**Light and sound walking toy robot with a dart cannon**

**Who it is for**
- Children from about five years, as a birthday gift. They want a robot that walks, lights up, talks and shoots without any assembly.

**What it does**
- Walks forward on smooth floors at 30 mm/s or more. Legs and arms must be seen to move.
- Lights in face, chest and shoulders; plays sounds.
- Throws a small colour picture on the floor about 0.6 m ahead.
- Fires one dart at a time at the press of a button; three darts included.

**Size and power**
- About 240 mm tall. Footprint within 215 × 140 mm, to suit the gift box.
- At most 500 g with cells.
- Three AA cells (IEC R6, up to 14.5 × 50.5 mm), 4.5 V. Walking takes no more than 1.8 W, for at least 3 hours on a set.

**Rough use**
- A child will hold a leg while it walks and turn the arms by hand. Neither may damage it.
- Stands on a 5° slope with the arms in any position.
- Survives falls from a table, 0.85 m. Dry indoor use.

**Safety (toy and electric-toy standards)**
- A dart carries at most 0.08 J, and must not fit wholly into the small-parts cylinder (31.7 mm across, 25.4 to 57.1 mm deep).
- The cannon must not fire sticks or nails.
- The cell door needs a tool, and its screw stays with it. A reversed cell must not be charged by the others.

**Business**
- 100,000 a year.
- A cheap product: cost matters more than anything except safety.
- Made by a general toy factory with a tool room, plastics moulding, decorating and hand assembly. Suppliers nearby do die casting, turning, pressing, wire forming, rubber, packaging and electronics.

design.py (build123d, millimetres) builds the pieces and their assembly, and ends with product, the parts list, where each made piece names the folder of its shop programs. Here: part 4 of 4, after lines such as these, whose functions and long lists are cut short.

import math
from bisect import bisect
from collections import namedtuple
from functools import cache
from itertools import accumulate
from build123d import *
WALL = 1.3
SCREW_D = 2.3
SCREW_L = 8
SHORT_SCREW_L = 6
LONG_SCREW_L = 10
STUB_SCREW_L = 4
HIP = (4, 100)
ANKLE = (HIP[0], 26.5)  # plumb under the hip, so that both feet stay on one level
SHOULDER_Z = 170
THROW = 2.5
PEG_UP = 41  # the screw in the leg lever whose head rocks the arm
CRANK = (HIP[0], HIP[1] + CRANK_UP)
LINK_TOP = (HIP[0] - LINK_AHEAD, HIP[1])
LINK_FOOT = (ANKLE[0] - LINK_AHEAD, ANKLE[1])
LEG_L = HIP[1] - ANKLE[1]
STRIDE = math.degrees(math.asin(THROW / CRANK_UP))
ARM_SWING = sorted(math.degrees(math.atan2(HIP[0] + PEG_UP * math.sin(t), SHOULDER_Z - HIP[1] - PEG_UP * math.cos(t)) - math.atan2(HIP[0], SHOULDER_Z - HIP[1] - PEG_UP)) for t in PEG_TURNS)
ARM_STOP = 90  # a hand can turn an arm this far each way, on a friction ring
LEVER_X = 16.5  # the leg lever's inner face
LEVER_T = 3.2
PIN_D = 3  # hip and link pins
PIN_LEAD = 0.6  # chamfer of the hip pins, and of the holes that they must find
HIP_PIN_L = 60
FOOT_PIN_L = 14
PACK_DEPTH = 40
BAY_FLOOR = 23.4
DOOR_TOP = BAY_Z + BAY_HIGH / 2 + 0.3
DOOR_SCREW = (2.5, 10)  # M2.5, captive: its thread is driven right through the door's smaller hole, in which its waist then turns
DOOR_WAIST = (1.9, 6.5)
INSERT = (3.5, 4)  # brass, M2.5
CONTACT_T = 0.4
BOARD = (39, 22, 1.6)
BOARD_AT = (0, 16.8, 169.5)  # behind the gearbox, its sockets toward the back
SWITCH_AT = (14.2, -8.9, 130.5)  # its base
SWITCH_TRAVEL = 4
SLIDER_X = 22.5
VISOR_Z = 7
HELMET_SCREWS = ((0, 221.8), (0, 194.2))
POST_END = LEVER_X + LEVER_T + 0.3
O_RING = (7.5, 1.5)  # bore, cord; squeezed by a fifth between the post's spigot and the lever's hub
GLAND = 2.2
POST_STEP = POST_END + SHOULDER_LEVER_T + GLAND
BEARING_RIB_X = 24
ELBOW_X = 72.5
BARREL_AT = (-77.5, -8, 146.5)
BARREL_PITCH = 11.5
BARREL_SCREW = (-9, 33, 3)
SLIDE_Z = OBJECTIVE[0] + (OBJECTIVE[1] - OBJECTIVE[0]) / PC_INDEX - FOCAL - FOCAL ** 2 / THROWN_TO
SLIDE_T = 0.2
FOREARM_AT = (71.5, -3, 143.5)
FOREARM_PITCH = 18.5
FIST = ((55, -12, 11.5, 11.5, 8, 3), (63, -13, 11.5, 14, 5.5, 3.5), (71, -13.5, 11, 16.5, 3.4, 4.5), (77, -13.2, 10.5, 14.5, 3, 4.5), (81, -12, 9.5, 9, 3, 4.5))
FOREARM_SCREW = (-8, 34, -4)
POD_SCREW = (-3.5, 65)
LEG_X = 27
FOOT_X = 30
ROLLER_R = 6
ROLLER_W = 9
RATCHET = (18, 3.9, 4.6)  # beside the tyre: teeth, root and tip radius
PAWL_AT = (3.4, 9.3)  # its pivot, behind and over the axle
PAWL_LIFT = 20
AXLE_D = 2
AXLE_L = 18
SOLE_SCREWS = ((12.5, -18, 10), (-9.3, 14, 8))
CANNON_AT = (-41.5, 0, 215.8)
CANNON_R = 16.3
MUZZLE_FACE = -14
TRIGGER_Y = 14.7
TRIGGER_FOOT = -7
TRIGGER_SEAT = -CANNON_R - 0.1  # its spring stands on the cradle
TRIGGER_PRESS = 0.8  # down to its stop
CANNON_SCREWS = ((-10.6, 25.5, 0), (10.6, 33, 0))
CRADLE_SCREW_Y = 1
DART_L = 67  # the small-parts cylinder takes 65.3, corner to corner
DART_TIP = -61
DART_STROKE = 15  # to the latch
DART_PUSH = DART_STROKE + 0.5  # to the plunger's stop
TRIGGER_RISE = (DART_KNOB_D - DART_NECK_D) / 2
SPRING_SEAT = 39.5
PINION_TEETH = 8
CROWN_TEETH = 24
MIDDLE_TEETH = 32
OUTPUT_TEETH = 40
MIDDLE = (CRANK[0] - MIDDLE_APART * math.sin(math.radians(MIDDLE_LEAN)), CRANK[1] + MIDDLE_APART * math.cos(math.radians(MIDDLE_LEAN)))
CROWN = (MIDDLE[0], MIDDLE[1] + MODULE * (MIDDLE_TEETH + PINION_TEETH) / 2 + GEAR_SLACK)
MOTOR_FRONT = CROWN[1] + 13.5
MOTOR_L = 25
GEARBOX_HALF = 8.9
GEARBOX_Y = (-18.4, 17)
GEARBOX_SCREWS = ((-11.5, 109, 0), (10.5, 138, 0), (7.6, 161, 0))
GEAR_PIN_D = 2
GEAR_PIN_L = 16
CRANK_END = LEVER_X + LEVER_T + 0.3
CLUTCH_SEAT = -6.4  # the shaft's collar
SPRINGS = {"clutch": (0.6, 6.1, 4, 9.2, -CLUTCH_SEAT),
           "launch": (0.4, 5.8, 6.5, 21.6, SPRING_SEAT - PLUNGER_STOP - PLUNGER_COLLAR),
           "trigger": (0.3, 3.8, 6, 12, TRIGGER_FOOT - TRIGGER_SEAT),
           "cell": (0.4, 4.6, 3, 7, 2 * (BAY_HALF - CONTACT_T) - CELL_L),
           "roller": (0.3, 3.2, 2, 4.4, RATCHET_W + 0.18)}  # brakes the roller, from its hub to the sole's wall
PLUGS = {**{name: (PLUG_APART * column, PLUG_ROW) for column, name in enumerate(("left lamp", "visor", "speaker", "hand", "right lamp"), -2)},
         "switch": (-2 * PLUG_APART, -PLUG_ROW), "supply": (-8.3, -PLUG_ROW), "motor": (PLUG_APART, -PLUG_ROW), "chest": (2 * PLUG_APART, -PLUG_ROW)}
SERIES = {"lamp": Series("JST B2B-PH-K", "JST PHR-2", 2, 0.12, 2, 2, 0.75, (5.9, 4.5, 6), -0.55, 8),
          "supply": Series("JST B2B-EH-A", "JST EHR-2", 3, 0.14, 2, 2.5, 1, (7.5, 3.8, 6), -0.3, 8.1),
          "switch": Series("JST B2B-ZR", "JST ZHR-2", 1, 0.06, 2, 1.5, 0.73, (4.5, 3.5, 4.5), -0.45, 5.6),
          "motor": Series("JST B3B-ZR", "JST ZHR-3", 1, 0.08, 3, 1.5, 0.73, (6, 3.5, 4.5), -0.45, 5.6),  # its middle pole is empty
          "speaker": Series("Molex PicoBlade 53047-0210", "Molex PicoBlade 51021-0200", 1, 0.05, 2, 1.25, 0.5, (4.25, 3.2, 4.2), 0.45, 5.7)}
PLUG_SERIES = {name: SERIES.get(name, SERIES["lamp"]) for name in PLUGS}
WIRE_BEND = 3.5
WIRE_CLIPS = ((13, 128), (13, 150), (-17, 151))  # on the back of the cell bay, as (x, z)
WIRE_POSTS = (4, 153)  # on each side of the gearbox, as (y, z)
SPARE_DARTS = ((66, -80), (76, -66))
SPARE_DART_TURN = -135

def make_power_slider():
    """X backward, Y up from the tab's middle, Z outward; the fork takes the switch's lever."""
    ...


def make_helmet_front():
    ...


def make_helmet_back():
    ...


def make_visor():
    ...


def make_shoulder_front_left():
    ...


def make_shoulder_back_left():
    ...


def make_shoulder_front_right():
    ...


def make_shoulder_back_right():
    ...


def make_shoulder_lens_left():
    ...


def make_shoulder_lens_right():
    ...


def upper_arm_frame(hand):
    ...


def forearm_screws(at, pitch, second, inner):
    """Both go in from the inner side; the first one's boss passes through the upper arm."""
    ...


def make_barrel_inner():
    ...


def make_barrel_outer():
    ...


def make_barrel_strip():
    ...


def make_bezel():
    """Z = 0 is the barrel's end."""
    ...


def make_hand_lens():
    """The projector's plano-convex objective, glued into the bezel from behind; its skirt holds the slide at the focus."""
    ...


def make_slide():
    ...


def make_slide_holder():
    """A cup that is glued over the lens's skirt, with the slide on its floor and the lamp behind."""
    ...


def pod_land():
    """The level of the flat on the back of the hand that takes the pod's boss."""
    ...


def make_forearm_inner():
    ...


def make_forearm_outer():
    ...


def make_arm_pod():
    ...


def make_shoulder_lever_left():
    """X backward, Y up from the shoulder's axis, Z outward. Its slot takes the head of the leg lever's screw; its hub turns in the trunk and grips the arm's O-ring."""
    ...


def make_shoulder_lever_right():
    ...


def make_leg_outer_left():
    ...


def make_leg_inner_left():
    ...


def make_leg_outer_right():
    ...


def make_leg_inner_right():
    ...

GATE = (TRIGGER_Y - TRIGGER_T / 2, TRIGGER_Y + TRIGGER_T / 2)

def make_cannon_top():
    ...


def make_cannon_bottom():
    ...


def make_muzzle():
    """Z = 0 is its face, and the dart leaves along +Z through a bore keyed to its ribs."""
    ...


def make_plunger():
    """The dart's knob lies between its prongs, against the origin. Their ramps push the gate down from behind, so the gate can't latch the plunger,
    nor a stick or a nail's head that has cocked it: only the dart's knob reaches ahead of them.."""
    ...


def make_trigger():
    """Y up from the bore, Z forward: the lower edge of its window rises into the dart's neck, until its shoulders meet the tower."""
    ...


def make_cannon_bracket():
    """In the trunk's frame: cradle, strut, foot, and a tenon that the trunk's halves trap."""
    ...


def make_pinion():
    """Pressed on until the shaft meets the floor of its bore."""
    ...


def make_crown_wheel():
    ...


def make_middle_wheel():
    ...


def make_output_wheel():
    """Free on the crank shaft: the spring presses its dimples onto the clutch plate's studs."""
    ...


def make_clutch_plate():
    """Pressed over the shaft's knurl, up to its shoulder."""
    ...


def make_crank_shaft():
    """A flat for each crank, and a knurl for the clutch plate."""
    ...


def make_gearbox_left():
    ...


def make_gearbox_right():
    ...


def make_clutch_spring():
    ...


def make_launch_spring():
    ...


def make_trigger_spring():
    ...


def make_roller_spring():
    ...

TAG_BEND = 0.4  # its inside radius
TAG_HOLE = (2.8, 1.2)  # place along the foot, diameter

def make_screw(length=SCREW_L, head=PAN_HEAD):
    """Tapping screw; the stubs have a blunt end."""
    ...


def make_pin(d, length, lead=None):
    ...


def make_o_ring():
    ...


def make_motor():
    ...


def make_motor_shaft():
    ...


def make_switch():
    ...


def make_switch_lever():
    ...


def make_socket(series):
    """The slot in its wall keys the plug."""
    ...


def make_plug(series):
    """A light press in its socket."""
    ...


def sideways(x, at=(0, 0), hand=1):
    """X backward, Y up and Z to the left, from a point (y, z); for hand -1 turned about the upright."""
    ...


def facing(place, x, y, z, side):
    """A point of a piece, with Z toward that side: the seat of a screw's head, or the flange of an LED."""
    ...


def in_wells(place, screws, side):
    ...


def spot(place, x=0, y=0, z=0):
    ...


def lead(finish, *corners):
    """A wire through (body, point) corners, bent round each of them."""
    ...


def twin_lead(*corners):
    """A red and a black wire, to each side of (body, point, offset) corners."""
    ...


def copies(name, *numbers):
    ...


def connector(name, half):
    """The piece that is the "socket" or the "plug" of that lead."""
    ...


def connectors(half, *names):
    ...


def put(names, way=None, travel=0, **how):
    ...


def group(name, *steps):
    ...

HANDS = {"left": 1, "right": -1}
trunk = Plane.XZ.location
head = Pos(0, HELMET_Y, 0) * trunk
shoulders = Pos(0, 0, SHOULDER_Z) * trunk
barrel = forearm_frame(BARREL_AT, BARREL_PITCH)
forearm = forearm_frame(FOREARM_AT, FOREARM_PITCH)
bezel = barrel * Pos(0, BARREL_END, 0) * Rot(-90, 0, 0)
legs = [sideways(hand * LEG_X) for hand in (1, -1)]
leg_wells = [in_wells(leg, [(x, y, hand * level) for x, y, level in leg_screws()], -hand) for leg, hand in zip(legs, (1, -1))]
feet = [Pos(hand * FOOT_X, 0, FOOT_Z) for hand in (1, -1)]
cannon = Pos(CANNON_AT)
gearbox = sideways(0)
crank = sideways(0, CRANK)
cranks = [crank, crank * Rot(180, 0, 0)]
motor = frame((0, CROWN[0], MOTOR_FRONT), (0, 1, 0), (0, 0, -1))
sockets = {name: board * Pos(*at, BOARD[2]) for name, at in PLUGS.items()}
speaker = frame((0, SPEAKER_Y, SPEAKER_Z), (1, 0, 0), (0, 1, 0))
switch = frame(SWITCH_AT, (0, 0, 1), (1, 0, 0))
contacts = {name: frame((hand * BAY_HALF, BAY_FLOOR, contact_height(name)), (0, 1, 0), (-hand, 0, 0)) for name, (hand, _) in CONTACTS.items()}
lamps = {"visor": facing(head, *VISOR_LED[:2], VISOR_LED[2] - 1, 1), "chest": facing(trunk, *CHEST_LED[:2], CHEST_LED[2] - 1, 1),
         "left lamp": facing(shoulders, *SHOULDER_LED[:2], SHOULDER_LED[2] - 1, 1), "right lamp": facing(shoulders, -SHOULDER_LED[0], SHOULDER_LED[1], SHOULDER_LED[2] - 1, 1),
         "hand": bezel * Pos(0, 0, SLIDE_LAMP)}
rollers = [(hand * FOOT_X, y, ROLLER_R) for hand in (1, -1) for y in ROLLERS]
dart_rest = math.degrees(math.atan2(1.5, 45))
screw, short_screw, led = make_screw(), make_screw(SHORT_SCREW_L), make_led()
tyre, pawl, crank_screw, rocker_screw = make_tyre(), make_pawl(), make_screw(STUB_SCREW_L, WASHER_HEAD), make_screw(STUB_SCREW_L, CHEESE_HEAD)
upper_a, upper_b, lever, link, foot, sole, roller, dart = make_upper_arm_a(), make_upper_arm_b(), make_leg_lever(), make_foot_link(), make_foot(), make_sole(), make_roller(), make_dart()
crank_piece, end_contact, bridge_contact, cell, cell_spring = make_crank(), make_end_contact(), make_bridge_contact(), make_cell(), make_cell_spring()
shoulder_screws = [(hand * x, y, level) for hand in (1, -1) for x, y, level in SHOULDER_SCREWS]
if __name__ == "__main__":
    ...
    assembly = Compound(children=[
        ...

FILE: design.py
        sockets["motor"] * make_plug(SERIES["motor"]),  # Motor plug-1
        sockets["speaker"] * make_socket(SERIES["speaker"]),  # Speaker socket-1
        sockets["speaker"] * make_plug(SERIES["speaker"]),  # Speaker plug-1
        *[place * led for place in lamps.values()],  # LED
        switch * make_switch(),  # Switch-1
        switch * make_switch_lever(),  # Switch lever-1
        sideways(SLIDER_X, (0, SWITCH_AT[2] - SWITCH_TRAVEL / 2)) * make_power_slider(),  # Power slider-1
        head * make_helmet_front(),  # Helmet front-1
        head * make_helmet_back(),  # Helmet back-1
        head * make_visor(),  # Visor-1
        *[place * screw for place in in_wells(head, [(x, y, VISOR_Z) for x, y in HELMET_SCREWS], -1)],  # Helmet screw
        gearbox * make_gearbox_left(),  # Gearbox left-1
        gearbox * make_gearbox_right(),  # Gearbox right-1
        *[place * screw for place in in_wells(gearbox, GEARBOX_SCREWS, 1)],  # Gearbox screw
        motor * make_motor(),  # Motor-1
        motor * make_motor_shaft(),  # Motor shaft-1
        motor * Pos(0, 0, 5) * make_pinion(),  # Pinion-1
        *[sideways(-GEAR_PIN_L / 2, at) * make_pin(GEAR_PIN_D, GEAR_PIN_L) for at in (CROWN, MIDDLE)],  # Gear pin
        sideways(0, CROWN) * make_crown_wheel(),  # Crown wheel-1
        sideways(0, MIDDLE) * make_middle_wheel(),  # Middle wheel-1
        crank * make_output_wheel(),  # Output wheel-1
        crank * make_clutch_plate(),  # Clutch plate-1
        crank * Pos(0, 0, CLUTCH_SEAT) * make_clutch_spring(),  # Clutch spring-1
        crank * make_crank_shaft(),  # Crank shaft-1
        *[place * crank_piece for place in cranks],  # Crank
        *[sideways(-HIP_PIN_L / 2, at) * make_pin(PIN_D, HIP_PIN_L, PIN_LEAD) for at in (HIP, LINK_TOP)],  # Hip pin
        legs[0] * make_leg_outer_left(),  # Leg outer left-1
        legs[0] * make_leg_inner_left(),  # Leg inner left-1
        legs[1] * make_leg_outer_right(),  # Leg outer right-1
        legs[1] * make_leg_inner_right(),  # Leg inner right-1
        *[place * screw for places in leg_wells for place in places[1:]],  # Shin screw
        *[places[0] * make_screw(LONG_SCREW_L) for places in leg_wells],  # Lever screw
        *[sideways(hand * (LEVER_X + LEVER_T / 2) - LEVER_T / 2, HIP) * lever for hand in (1, -1)],  # Leg lever
        *[place * Pos(0, THROW, CRANK_END) * crank_screw for place in cranks],  # Crank screw
        *[sideways(hand * (LEVER_X + LEVER_T), (HIP[0], HIP[1] + PEG_UP), hand) * rocker_screw for hand in (1, -1)],  # Rocker screw
        *[sideways(hand * LEG_X, LINK_FOOT) * link for hand in (1, -1)],  # Foot link
        *[place * foot for place in feet],  # Foot
        *[place * sole for place in feet],  # Sole
        *[place * screw for at in feet for place in in_wells(at, SOLE_SCREWS, -1)],  # Sole screw
        *[sideways(hand * FOOT_X - FOOT_PIN_L / 2, LINK_FOOT) * make_pin(PIN_D, FOOT_PIN_L) for hand in (1, -1)],  # Foot pin
        *[sideways(x, (y, z)) * roller for x, y, z in rollers],  # Roller
        *[sideways(x, (y, z)) * tyre for x, y, z in rollers],  # Tyre
        *[sideways(x, (y, z)) * pawl for x, y, z in rollers],  # Pawl
        *[sideways(x - AXLE_L / 2, (y, z)) * make_pin(AXLE_D, AXLE_L) for x, y, z in rollers],  # Axle
        *[sideways(x - ROLLER_W / 2 - SPRINGS["roller"][4], (y, z)) * make_roller_spring() for x, y, z in rollers],  # Roller spring
        shoulders * make_shoulder_front_left(),  # Shoulder front left-1
        shoulders * make_shoulder_back_left(),  # Shoulder back left-1
        shoulders * make_shoulder_lens_left(),  # Shoulder lens left-1
        shoulders * make_shoulder_front_right(),  # Shoulder front right-1
        shoulders * make_shoulder_back_right(),  # Shoulder back right-1
        shoulders * make_shoulder_lens_right(),  # Shoulder lens right-1
        *[place * screw for place in in_wells(shoulders, shoulder_screws, -1)],  # Shoulder screw
        sideways(POST_END, (0, SHOULDER_Z)) * make_shoulder_lever_left(),  # Shoulder lever left-1
        sideways(-POST_END, (0, SHOULDER_Z)) * make_shoulder_lever_right(),  # Shoulder lever right-1
        *[sideways(hand * (POST_STEP - GLAND / 2), (0, SHOULDER_Z)) * make_o_ring() for hand in (1, -1)],  # O-ring
        *[upper_arm_frame(hand) * upper_a for hand in (1, -1)],  # Upper arm A
        *[upper_arm_frame(hand) * upper_b for hand in (1, -1)],  # Upper arm B
        forearm * make_forearm_inner(),  # Forearm inner-1
        forearm * make_forearm_outer(),  # Forearm outer-1
        *[place * screw for place in in_wells(forearm, forearm_screws(FOREARM_AT, FOREARM_PITCH, FOREARM_SCREW, -1), -1)],  # Forearm screw
        forearm * make_arm_pod(),  # Arm pod-1
        facing(forearm, *POD_SCREW, pod_land() - 3.2, -1) * screw,  # Pod screw-1
        barrel * make_barrel_inner(),  # Barrel inner-1
        barrel * make_barrel_outer(),  # Barrel outer-1
        *[place * screw for place in in_wells(barrel, forearm_screws(BARREL_AT, BARREL_PITCH, BARREL_SCREW, 1), 1)],  # Barrel screw
        barrel * make_barrel_strip(),  # Barrel strip-1
        bezel * make_bezel(),  # Bezel-1
        bezel * make_hand_lens(),  # Hand lens-1
        bezel * Pos(0, 0, SLIDE_Z - SLIDE_T) * make_slide(),  # Slide-1
        bezel * make_slide_holder(),  # Slide holder-1

        trunk * make_cannon_bracket(),  # Cannon bracket-1
        facing(cannon, 0, CRADLE_SCREW_Y, -CANNON_R - 1.5, -1) * screw,  # Cradle screw-1
        cannon * make_cannon_top(),  # Cannon top-1
        cannon * make_cannon_bottom(),  # Cannon bottom-1
        *[place * screw for place in in_wells(cannon, CANNON_SCREWS, -1)],  # Cannon screw
        cannon * Pos(0, MUZZLE_FACE, 0) * trunk * make_muzzle(),  # Muzzle-1
        cannon * Pos(0, GATE[1], 0) * trunk * make_trigger(),  # Trigger-1
        cannon * Pos(0, TRIGGER_Y, TRIGGER_SEAT) * make_trigger_spring(),  # Trigger spring-1
        cannon * Pos(0, DART_TIP + DART_L, 0) * make_plunger(),  # Plunger-1
        cannon * Pos(0, SPRING_SEAT, 0) * trunk * make_launch_spring(),  # Launch spring-1
        cannon * Pos(0, DART_TIP, 0) * dart,  # Dart-1
        *[Pos(x, y, 4.2) * Rot(0, 0, SPARE_DART_TURN) * Rot(-dart_rest, 0, 0) * Rot(0, 45, 0) * dart for x, y in SPARE_DARTS],  # Dart
    ])

    # ============================================================ product
    X, Y, Z = Vector(1, 0, 0), Vector(0, 1, 0), Vector(0, 0, 1)
    WHITE, BLACK, SMOKE, NATURAL = "#f4f2f6 plastic", "#232326 plastic", "#241c1e plastic", "#ece8dc plastic"
    made = {
        ("ABS", WHITE): ("Trunk front", "Trunk back", "Battery door", "Speaker strap", "Helmet front", "Helmet back", "Shoulder front left", "Shoulder back left", "Shoulder front right",
                         "Shoulder back right", "Forearm inner", "Forearm outer", "Barrel inner", "Barrel outer", "Leg outer left", "Leg inner left", "Leg outer right", "Leg inner right",
                         "Foot link", "Foot", "Sole", "Cannon bracket"),
        ("ABS", BLACK): ("Arm pod", "Barrel strip", "Bezel", "Cannon top", "Cannon bottom", "Muzzle", "Slide holder"),
        ("acetal (POM)", BLACK): ("Gearbox left", "Gearbox right", "Roller"),
        ("ABS", "#c6c8ce paint"): ("Upper arm A", "Upper arm B"),
        ("ABS", "#e01818 plastic"): ("Power slider",),
        ("PC", SMOKE): ("Visor", "Chest lens", "Shoulder lens left", "Shoulder lens right"),  # all lenses are tinted and pass their lamps' light
        ("PC", "#8e3228 plastic"): ("Hand lens",),
        ("PET", "#8e3228 plastic"): ("Slide",),
        ("acetal (POM)", NATURAL): ("Pinion", "Middle wheel", "Clutch plate", "Crank", "Shoulder lever left", "Shoulder lever right", "Plunger"),
        ("PA6", NATURAL): ("Crown wheel", "Output wheel", "Leg lever", "Pawl"),
        ("PA6", BLACK): ("Trigger",),
        ("PP", BLACK): ("Dart",),
        ("TPU", BLACK): ("Tyre",),
        ("bolt steel 23MnB4", "zinc steel"): ("Crank shaft",),
        ("brass C260", "nickel"): ("End contact", "Bridge contact"),
        ("stainless steel 304", "stainless steel"): ("Clutch spring", "Launch spring", "Trigger spring", "Roller spring"),
        ("spring steel", "nickel"): ("Cell spring",),
        ("FR4", "green plastic"): ("Board",),
    }
    MOTOR_NAME = "small brushed DC motor 130, 6 V, 9100 rpm, knurled shaft"
    SWITCH_NAME = "slide switch SPDT, 12.7 x 6.9, 4 mm travel, 0.5 A 50 V"
    SPEAKER_NAME = "small loudspeaker 28 x 5, 8 ohm, 0.5 W"
    bought = {
        **{f"{name} screw": {"bought": f"TAPPING {SCREW_D}x{SCREW_L}"}
           for name in ("Trunk", "Strap", "Helmet", "Gearbox", "Shin", "Sole", "Shoulder", "Forearm", "Pod", "Barrel", "Cradle", "Cannon")},
        "Lens screw": {"bought": f"TAPPING {SCREW_D}x{SHORT_SCREW_L}"},
        "Lever screw": {"bought": f"TAPPING {SCREW_D}x{LONG_SCREW_L}"},
        "Gear pin": {"bought": f"ISO2338 {GEAR_PIN_D}x{GEAR_PIN_L}"},
        "Axle": {"bought": f"ISO2338 {AXLE_D}x{AXLE_L}"},
        **{name: {"bought": f"{head} tapping screw {SCREW_D} x {STUB_SCREW_L}, blunt end", "material": "steel", "finish": "zinc steel", "grams": 0.35,
                  "threads": [{"male": True, "d": SCREW_D, "pitch": -0.8, "from": [0, 0, 0], "to": [0, 0, -STUB_SCREW_L]}]}
           for name, head in (("Crank screw", "washer head"), ("Rocker screw", "cheese head"))},
        "Door screw": {"bought": "captive pan head screw M{} x {}, waisted shank".format(*DOOR_SCREW), "material": "steel", "finish": "zinc steel", "grams": 0.55,
                       "threads": [{"male": True, "d": DOOR_SCREW[0], "pitch": 0.45, "from": [0, 0, -DOOR_WAIST[1]], "to": [0, 0, -DOOR_SCREW[1]]}]},
        "Insert": {"bought": f"INSERT M{DOOR_SCREW[0]}x{INSERT[1]}"},
        "Hip pin": {"bought": f"hardened ground steel pin {PIN_D} x {HIP_PIN_L}, 58 HRC", "material": "steel", "finish": "steel", "grams": 3.3},
        "Foot pin": {"bought": f"ISO2338 {PIN_D}x{FOOT_PIN_L}"},
        "O-ring": {"bought": "ORING {}x{}".format(*O_RING)},
        "Cell": {"bought": "CELL AA", "grams": 23},  # alkaline
        "LED": {"bought": "LED 3"},
        "Motor": {"bought": MOTOR_NAME, "material": "steel", "finish": "zinc steel", "grams": 16.6},
        "Motor shaft": {"bought": MOTOR_NAME, "material": "steel", "finish": "steel", "grams": 0.3},
        "Switch": {"bought": SWITCH_NAME, "material": "steel", "finish": "zinc steel", "grams": 1.5},
        "Switch lever": {"bought": SWITCH_NAME, "material": "PA6", "finish": "black plastic", "grams": 0.1},
        "Speaker": {"bought": SPEAKER_NAME, "material": "steel", "finish": "zinc steel", "grams": 5.3},
        "Speaker cone": {"bought": SPEAKER_NAME, "material": "PET", "finish": "black plastic", "grams": 0.16, "flexible": True},
        **{connector(name, half): {"bought": f"{article}, {series.poles} poles, {series.amperes} A", "material": "PA6", "finish": "white plastic", "grams": series.grams}
           for name, series in PLUG_SERIES.items() for half, article in (("socket", f"{series.socket} board socket"), ("plug", f"{series.plug} plug with crimp contacts"))},
    }

    bodies = {
        "trunk": ["Trunk front-1", "Trunk back-1"],
        "rotor": ["Motor shaft-1", "Pinion-1"],
        "crown wheel": ["Crown wheel-1"],
        "middle wheel": ["Middle wheel-1"],
        "crank": ["Crank shaft-1", "Output wheel-1", "Clutch plate-1", "Clutch spring-1", *copies("Crank", 1, 2), *copies("Crank screw", 1, 2)],  # the wheel slips on its clutch above the drive's peak
        "left arm": ["Forearm inner-1", "Forearm outer-1", *copies("Forearm screw", 1, 2), "Arm pod-1", "Pod screw-1"],
        "right arm": ["Barrel inner-1", "Barrel outer-1", *copies("Barrel screw", 1, 2), "Barrel strip-1", "Bezel-1", "Hand lens-1", "Slide-1", "Slide holder-1", "LED-5"],
        "slider": ["Power slider-1", "Switch lever-1"],
        "dart": ["Dart-1"],
        "plunger": ["Plunger-1"],
        "trigger": ["Trigger-1"],
    }
    hinge = lambda name, on, moves, at, **more: {"name": name, "type": "hinge", "on": on, "moves": moves, "at": list(at), "axis": [1, 0, 0], **more}
    slide = lambda name, on, moves, at, axis, ends, **more: {"name": name, "type": "slide", "on": on, "moves": moves, "at": list(at), "axis": list(axis), "range": ends, **more}
    joints = [
        hinge("crank", "trunk", "crank", (0, *CRANK)),
        hinge("middle wheel", "trunk", "middle wheel", (0, *MIDDLE)),
        hinge("crown wheel", "trunk", "crown wheel", (0, *CROWN)),
        hinge("rotor", "trunk", "rotor", (0, CROWN[0], MOTOR_FRONT), axis=[0, 0, 1]),
        slide("power", "trunk", "slider", (SLIDER_X, *SWITCH_AT[1:]), Z, [0, SWITCH_TRAVEL], holds_by=["Switch lever-1", "Switch-1"]),
        slide("dart", "trunk", "dart", CANNON_AT, Y, [-DART_L, DART_PUSH], comes_out=True),
        slide("plunger", "trunk", "plunger", CANNON_AT, Y, [0, DART_PUSH]),
        slide("trigger", "trunk", "trigger", spot(cannon, y=TRIGGER_Y), Z, [-TRIGGER_PRESS, TRIGGER_RISE], after={"dart": DART_STROKE}),
    ]
    stops = [{"joint": "trigger", "at": at, "between": ["Trigger-1", f"Cannon {half}-1"]} for at, half in ((-TRIGGER_PRESS, "bottom"), (TRIGGER_RISE, "top"))]
    followers = [{"joint": "plunger", "between": ["Plunger-1", "Dart-1"], "toward": -1}]
    loops, wheels = [], []
    joins = [["Pinion-1", "Motor shaft-1", "press"], ["Clutch plate-1", "Crank shaft-1", "press"], ["Hand lens-1", "Bezel-1", "glue"], ["Slide holder-1", "Hand lens-1", "glue"],
             ["Insert-1", "Trunk back-1", "press"], *([pin, f"Gearbox {side}-1", "press"] for pin in copies("Hip pin", 1, 2) for side in HANDS),
             *([led, lens, "glue"] for led, lens in zip(copies("LED", 1, 2, 3, 4, 5), ("Visor-1", "Chest lens-1", "Shoulder lens left-1", "Shoulder lens right-1", "Slide holder-1"))),
             *([plate, "Trunk back-1", "stake"] for plate in (*copies("End contact", 1, 2), *copies("Bridge contact", 1, 2))),  # their tags are bent over, not upset
             *([spring, plate, "solder"] for spring, plate in zip(copies("Cell spring", 1, 2, 3), ("End contact-2", "Bridge contact-1", "Bridge contact-2"))),
             *(join for seat, mate in zip(connectors("socket", *PLUGS), connectors("plug", *PLUGS)) for join in ([seat, "Board-1", "solder"], [mate, seat, "press"]))]
    limb_steps = []
    for n, (side, hand) in enumerate(HANDS.items(), 1):
        leg, arm, rocker, out = f"{side} leg", f"{side} arm", f"{side} shoulder lever", X * hand
        leg_screw_names, shoulder_screw_names = [f"Lever screw-{n}", *copies("Shin screw", 2 * n - 1, 2 * n)], copies("Shoulder screw", 2 * n - 1, 2 * n)
        shoulder = {part: f"Shoulder {part} {side}-1" for part in ("front", "back", "lens", "lever")}
        bodies[leg] = [f"Leg outer {side}-1", f"Leg inner {side}-1", f"Leg lever-{n}", f"Rocker screw-{n}", *leg_screw_names]
        bodies[f"{side} link"] = [f"Foot link-{n}"]
        bodies[f"{side} foot"] = [f"Foot-{n}", f"Sole-{n}", f"Foot pin-{n}", *copies("Sole screw", 2 * n - 1, 2 * n), *copies("Axle", 2 * n - 1, 2 * n), *copies("Roller spring", 2 * n - 1, 2 * n)]
        bodies[rocker] = [shoulder["lever"]]
        bodies[arm] = [shoulder["front"], shoulder["back"], shoulder["lens"], *shoulder_screw_names, f"O-ring-{n}", f"LED-{n + 2}", f"Upper arm A-{n}", f"Upper arm B-{n}", *bodies[arm]]
        joints += [hinge(f"{side} hip", "trunk", leg, (hand * LEG_X, *HIP), range=[-STRIDE, STRIDE]),
                   hinge(f"{side} ankle", leg, f"{side} foot", (hand * FOOT_X, *ANKLE), range=[-STRIDE, STRIDE]),
                   hinge(f"{side} link", "trunk", f"{side} link", (hand * LEG_X, *LINK_TOP), range=[-STRIDE, STRIDE]),
                   hinge(f"{side} shoulder", "trunk", rocker, (hand * BEARING_RIB_X, 0, SHOULDER_Z), range=ARM_SWING),
                   hinge(f"{side} arm slip", rocker, arm, (hand * POST_STEP, 0, SHOULDER_Z), range=[-ARM_STOP, ARM_STOP], holds_by=[f"O-ring-{n}", shoulder["lever"]])]  # about 65 mN m
        stops += [stop for way in (1, -1) for stop in ({"joint": f"{side} arm slip", "at": way * ARM_STOP, "between": [shoulder["front"], "Trunk back-1"]},
                                                       {"joint": f"{side} hip", "at": way * STRIDE, "between": [f"Leg inner {side}-1", "Hip pin-2"]})]
        peg = Vector(hand * (POST_END + 1), HIP[0], HIP[1] + PEG_UP)
        loops += [{"type": "slot", "between": [leg, "crank"], "at": [hand * (LEVER_X + LEVER_T / 2), CRANK[0], CRANK[1] + hand * THROW], "axis": [1, 0, 0], "along": [0, 0, 1]},
                  {"between": [f"{side} link", f"{side} foot"], "at": [hand * LEG_X, *LINK_FOOT], "axis": [1, 0, 0]},
                  {"type": "slot", "between": [rocker, leg], "at": list(peg), "axis": [1, 0, 0], "along": list((peg - (peg.X, 0, SHOULDER_Z)).normalized())}]
        joins += [[f"Crank-{n}", "Crank shaft-1", "press"], [f"Foot pin-{n}", f"Sole-{n}", "press"], [f"Upper arm B-{n}", f"Upper arm A-{n}", "press"]]
        roller_steps = []
        for k, end in enumerate(("front", "rear"), 2 * n - 1):
            wheel, catch = f"{side} {end} roller", f"{side} {end} pawl"
            bodies[wheel], bodies[catch] = [f"Roller-{k}", f"Tyre-{k}"], [f"Pawl-{k}"]
            joints += [hinge(wheel, f"{side} foot", wheel, rollers[k - 1]), hinge(catch, f"{side} foot", catch, Vector(rollers[k - 1]) + (0, *PAWL_AT), range=[-PAWL_LIFT, 1])]
            followers.append({"joint": catch, "between": [f"Pawl-{k}", f"Roller-{k}"], "toward": 1})
            joins.append([f"Tyre-{k}", f"Roller-{k}", "press"])
            wheels.append([wheel, f"Tyre-{k}"])
            roller_steps += [group(wheel, put(f"Roller-{k}"), put(f"Tyre-{k}", -X, 15), put(f"Roller spring-{k}", -X, 10), put(f"Axle-{k}", X, 20)), put(f"@{wheel}", Z, 25), put(f"Pawl-{k}", Z, 20)]
        across_arm = spot(upper_arm_frame(hand), z=1) - spot(upper_arm_frame(hand))
        up_arm = spot(upper_arm_frame(hand), y=1) - spot(upper_arm_frame(hand))
        forearm_steps = ([put("Forearm inner-1"), put("@left upper arm", up_arm, 30), group("hand", put("Forearm outer-1"), put("Arm pod-1", X, 30), put("Pod screw-1", -X, 30)),
                          put("@hand", X, 40), put(copies("Forearm screw", 1, 2), -X, 30)] if hand > 0 else
                         [put("Barrel inner-1"), put("@right upper arm", up_arm, 30), put("@projector", -X, 30), put("Barrel strip-1", -X, 30), put("Barrel outer-1", -X, 40),
                          put(copies("Barrel screw", 1, 2), X, 30)])
        limb_steps += [
            group(f"{side} foot", put(f"Sole-{n}"), *roller_steps, put(f"Foot link-{n}", Z, 15), put(f"Foot pin-{n}", out, 25),
                  put(f"Foot-{n}", path=[[0, 0, 30], [0, -4, 20], [0, 0, 55]]), put(copies("Sole screw", 2 * n - 1, 2 * n), -Z, 30)),
            group(leg, put(f"Leg inner {side}-1"), put(f"Leg lever-{n}", out, 25), put(f"@{side} foot", out, 50), put(f"Leg outer {side}-1", out, 50), put(leg_screw_names, -out, 35)),
            group(f"{side} upper arm", put(f"Upper arm A-{n}"), put(f"Upper arm B-{n}", -across_arm, 20)),
            group(f"{side} forearm", *forearm_steps),
            group(f"{side} lamp", put(shoulder["lens"]), put(f"LED-{n + 2}", Y, 20)),
            group(arm, put(shoulder["front"]), put(f"@{side} lamp", Y, 30), put(f"@{side} forearm", path=[list(Y * 11), list(out * 45)]), put(shoulder["back"], Y, 40),
                  put(shoulder_screw_names, Y, 40), put(f"O-ring-{n}", -out, 6), put(shoulder["lever"], -out, 10))]

    into_hand = spot(bezel) - spot(bezel, z=1)
    plugs = lambda *names: connectors("plug", *names)
    order = [
        group("crank shaft", put("Crank shaft-1"), put("Clutch spring-1", X, 25), put("Output wheel-1", X, 20), put("Clutch plate-1", X, 15)),
        group("motor", put(["Motor-1", "Motor shaft-1"]), put("Pinion-1", -Z, 10)),
        group("board", put("Board-1"), put(connectors("socket", *PLUGS), Y, 10)),
        group("gearbox", put("Gearbox right-1"), put(copies("Gear pin", 1, 2), X, 20), put("Crown wheel-1", X, 20), put("Middle wheel-1", X, 20), put("@crank shaft", X, 25),
              put("@motor", X, 25), put("@board", X, 45), put("Gearbox left-1", X, 45), put(copies("Gearbox screw", 1, 2, 3), X, 20), put(copies("Hip pin", 1, 2), X, 45),
              put("Crank-1", X, 10), put("Crank-2", -X, 10), put(plugs("motor"), Y, 15)),
        # The projector's lead is laid in the right upper arm's half A before half B is pressed on.
        group("projector", put("Bezel-1"), *(put(copy, into_hand, 20) for copy in ("Hand lens-1", "Slide-1", "Slide holder-1", "LED-5"))),
        *limb_steps,
        group("works", put("@gearbox"), put("@left leg", X, 30), put("Crank screw-1", X, 15), put("@right leg", -X, 30), put("Crank screw-2", -X, 15)),
        group("visor", put("Visor-1"), put("LED-1", Y, 20)),
        group("head", put("Helmet front-1"), put("@visor", Y, 30), put("Helmet back-1", Y, 35), put(copies("Helmet screw", 1, 2), Y, 40)),
        group("cannon", put("Cannon bottom-1"), put("Muzzle-1", Z, 20), put("Trigger-1", Z, 20), put("Plunger-1", path=[[0, DART_STROKE, 0], [0, 0, 20]]), put("Launch spring-1", Z, 20),
              put("Cannon top-1", Z, 30), put(copies("Cannon screw", 1, 2), -Z, 30), put("Trigger spring-1", -Z, 15), put("Cannon bracket-1", -Z, 20), put("Cradle screw-1", -Z, 25)),
        group("chest lamp", put("Chest lens-1"), put("LED-2", Y, 15)),
        *(group(f"sprung contact {n}", put(plate), put(f"Cell spring-{n}", X * way, 5)) for n, plate, way in ((1, "End contact-2", 1), (2, "Bridge contact-1", -1), (3, "Bridge contact-2", 1))),
        group("back", put("Trunk back-1"), put("Insert-1", Y, 15), put("End contact-1", Y, 25), *(put(f"@sprung contact {n}", Y, 25) for n in (1, 2, 3)),
              put(["Speaker-1", "Speaker cone-1"], -Y, 45), put("Speaker strap-1", -Y, 45), put(copies("Strap screw", 1, 2), -Y, 45)),
        put("Trunk front-1"), put("@chest lamp", Y, 45), put(copies("Lens screw", 1, 2), Y, 40), put(["Switch-1", "Switch lever-1"], Y, 20), put("Power slider-1", Y, 20),
        put("@head", Y, 40), put("@works", Y, 100), put("@left arm", Y, 100), put("Rocker screw-1", X, 25), put("@right arm", Y, 100), put("Rocker screw-2", -X, 25), put("@cannon", Y, 30),
        put(plugs("switch", "chest", "left lamp", "right lamp", "hand", "visor"), Y, 15),
        # The back is held above the open trunk while its two long leads are plugged in; they fold away behind the board as it closes.
        put(plugs("supply", "speaker"), Y, 15), put("@back", Y, 45), put(copies("Trunk screw", 1, 2, 3, 4, 5), Y, 45),
        put(copies("Cell", 1, 2, 3), Y, 20),
        put("Battery door-1", turn={"at": [0, PACK_DEPTH, DOOR_TOP], "axis": [1, 0, 0], "angle": 15}, path=[[0, 1.3, -4.8], [0, 15, 0]]), put("Door screw-1", Y, 15),
        put("Dart-1", -Y, DART_L), put(copies("Dart", 2, 3), Z, 10),
    ]

    # Wires: each pair is soldered to its part, and goes round the board's upper or lower edge into its plug.
    plug_at = {name: spot(sockets[name], y=series.offset, z=series.mated) for name, series in PLUG_SERIES.items()}
    pitch = {name: X * (series.poles - 1) * series.pitch / 2 for name, series in PLUG_SERIES.items()}
    off_plug = lambda name, y: Vector(plug_at[name].X, y, plug_at[name].Z)
    slant = Vector(0.4, 0.4, 0.4)
    over, under, behind = BOARD_AT[2] + BOARD[1] / 2 + 2.3, BOARD_AT[2] - BOARD[1] / 2 - 1, plug_at["visor"].Y + WIRE_BEND
    on_trunk = lambda *points: [("trunk", point) for point in points]
    run = lambda offset, *points: [("trunk", point, offset) for point in points]
    from_plug = lambda name, x, z: [*run(pitch[name], plug_at[name], off_plug(name, behind)), *run(X * 0.55, (x, behind, z), (x, BOARD_AT[1] - 1, z))]
    to_lamp = lambda body, name: [(body, spot(lamps[name], z=z), spot(lamps[name], 1.25) - spot(lamps[name])) for z in (-9, -4)]
    through_post = lambda side, x, z: [*run(slant, (x, 0, over)), *run(Y * 0.55, (x, 0, z)), (f"{side} arm", (HANDS[side] * 42, 0, z), Y * 0.55)]
    between_posts = lambda hand, *ys: run(Z * 0.5, *((hand * (GEARBOX_HALF + 2.2), y, WIRE_POSTS[1]) for y in ys))
    tag = lambda name: spot(contacts[name], -WALL - CONTACT_T, 0, CONTACT_T + TAG_BEND + TAG_HOLE[0])
    bay_back = BAY_FLOOR - WALL - 1
    cell_lead = lambda name, clip, y, far, pole: on_trunk(tag(name), tag(name) - Y * 3.5, (clip[0], bay_back - 3, clip[1] - 9), (clip[0], bay_back, clip[1] - 4), (clip[0], bay_back, under), (clip[0], y, under),
                                                          (far, y, under), (far, y, under + 6), off_plug("supply", y) + pitch["supply"] * pole, plug_at["supply"] + pitch["supply"] * pole)
    switch_pins = spot(switch, 4.7 / 2, -0.2, -2.6)
    right_arm = lambda place, offset, *points: [("right arm", spot(place, *point), offset) for point in points]
    motor_tags, speaker_pads = spot(motor, z=-MOTOR_L - 2.6), spot(speaker, 0, -8.9, -3.8)

    product = {
        "name": "Walking toy robot with lights, sound and dart cannon",
        "yearly": 100000,
        "pieces": {**{name: {"folder": name.lower().replace(" ", "_"), "material": material, "finish": finish, **({"set": True} if "contact" in name else {})}
                      for (material, finish), names in made.items() for name in names}, **bought},
        "bodies": bodies,
        "joins": joins,
        "joints": joints,
        "stops": stops,
        "loops": loops,
        "couples": [{"follows": "middle wheel", "drive": "crank", "ratio": -OUTPUT_TEETH / PINION_TEETH, "between": ["Middle wheel-1", "Output wheel-1"]},
                    {"follows": "crown wheel", "drive": "middle wheel", "ratio": -MIDDLE_TEETH / PINION_TEETH, "between": ["Crown wheel-1", "Middle wheel-1"]},
                    {"follows": "rotor", "drive": "crown wheel", "ratio": CROWN_TEETH / PINION_TEETH, "between": ["Pinion-1", "Crown wheel-1"]}],
        "followers": followers,
        "springs": [{"copy": "Launch spring-1", "from": ["trunk", list(spot(cannon, y=SPRING_SEAT))], "to": ["plunger", list(spot(cannon, y=SPRING_SEAT - SPRINGS["launch"][4]))]},
                    {"copy": "Trigger spring-1", "from": ["trunk", list(spot(cannon, 0, TRIGGER_Y, TRIGGER_SEAT))], "to": ["trigger", list(spot(cannon, 0, TRIGGER_Y, TRIGGER_FOOT))]}],
        "drives": [{"joint": "crank", "by": ["Motor-1", "Motor shaft-1"], "rated": 0.02, "peak": 0.04, "speed": 400}],  # 60 : 1, speed at the rated torque; the clutch slips at the peak
        "tools": [{"on": "Forearm inner-1", "at": list(spot(forearm, y=FIST[-1][0])), "payload_kg": 0},  # neither hand grips
                  {"on": "Hand lens-1", "at": list(spot(bezel, z=5)), "payload_kg": 0}],
        "rolls": {"along": [0, -1, 0], "wheels": wheels},
        "beside": copies("Dart", 2, 3),
        # Rail: 4.5 V from three AA cells (plug "supply"), 0.4 A walking, 0.55 A with the clutch slipping. A 0.75 A resettable fuse, the slide switch (plug "switch"), which is the only stop, and a diode follow.
        # Motor: on the switched rail, with diode and capacitor (plug "motor"). Speaker: the voice chip and its bridge of four transistors (plug "speaker").
        # Visor and chest lamps: transistor Q1; shoulder lamps: transistor Q2; the projector's white lamp is always on; each has its resistor and its own plug. No brake, encoder or sensor.
        "cables": [
            lead("red plastic", *cell_lead("plus", WIRE_CLIPS[0], behind + 1.3, -24, 1)),
            lead("black plastic", *cell_lead("minus", WIRE_CLIPS[2], behind + 2.4, 24.5, -1)),
            *twin_lead(*from_plug("switch", 22, under), *between_posts(1, 10, -2), *run(Z * 2.35 + Y, switch_pins + Y * 7), *run(Z * 2.35, switch_pins)),
            *twin_lead(*from_plug("motor", -13, under), *run(X * 0.55, (-11, 9.5, under + 3), (-11, 9.5, motor_tags.Z + 1)), *run(Y * 2, (-8, motor_tags.Y, motor_tags.Z + 0.5)), *run(Y * 6.6, motor_tags - X)),
            *twin_lead(*from_plug("chest", -22, under), *between_posts(-1, 10, GEARBOX_Y[0] - 3.5), *to_lamp("trunk", "chest")),
            *twin_lead(*from_plug("left lamp", 15.5, over), *through_post("left", 15.5, SHOULDER_Z), *to_lamp("left arm", "left lamp")),
            *twin_lead(*from_plug("right lamp", -15.5, over), *through_post("right", -15.5, SHOULDER_Z + 0.7), *to_lamp("right arm", "right lamp")),
            *twin_lead(*from_plug("hand", -12, over), *through_post("right", -12, SHOULDER_Z - 0.7), *right_arm(upper_arm_frame(-1), slant, (50, 0, 0), (65, 0, 0)),
                       *right_arm(upper_arm_frame(-1), X * 0.55, (ELBOW_X - 0.5, -11, 2), (ELBOW_X, -18.5, 3.6), (ELBOW_X, -31, 3.4), (ELBOW_X, -37, -1)),
                       *right_arm(barrel, X * 0.55, (-2, 24, 2)), *to_lamp("right arm", "hand")),
            *twin_lead(*from_plug("visor", 12, over), *run(slant, (12, -3, over - 2), (3.8, -3, over - 2), (3.8, -3, 188.5), (6, -3, 195), (3, -4, 206)), *to_lamp("trunk", "visor")),
            *twin_lead(*run(pitch["speaker"], plug_at["speaker"], off_plug("speaker", behind + 1.5)), *run(slant, (-15, behind + 1.5, 178), (-15, behind + 4, over + 1.5), (15, behind + 4, over + 1.5), (15, behind + 1, 179)),
                       *run(X * 1.5 + Z * 0.5, speaker_pads - Y * 3.5), *run(X * 1.5, speaker_pads)),
        ],
        "order": order,
        "show": [{"move": {"power": SWITCH_TRAVEL}, "seconds": 0.4}, {"light": True, "seconds": 0.3}, {"move": {"crank": 1440, "roll": 4 * (4 * LEG_L * math.sin(math.radians(STRIDE)) - 2 * math.pi * ROLLER_R / RATCHET[0])}, "seconds": 3.6, "steady": True},
                 {"move": {"dart": DART_STROKE}, "seconds": 0.7}, {"move": {"trigger": TRIGGER_RISE}, "seconds": 0.2}, {"move": {"trigger": -TRIGGER_PRESS}, "seconds": 0.4},
                 {"move": {"trigger": 0}, "seconds": 0.1}, {"move": {"dart": -DART_L}, "seconds": 0.4}],
        "spec": {"size": [None, None, 240], "grams": 390,
                 "volts": 4.5, "watts": 1.8,
                 "work": [{"drive": "crank", "by": "motor", "out": "left hip", "travel": 2 * STRIDE, "newtons": 80, "rated": 20}]},
    }
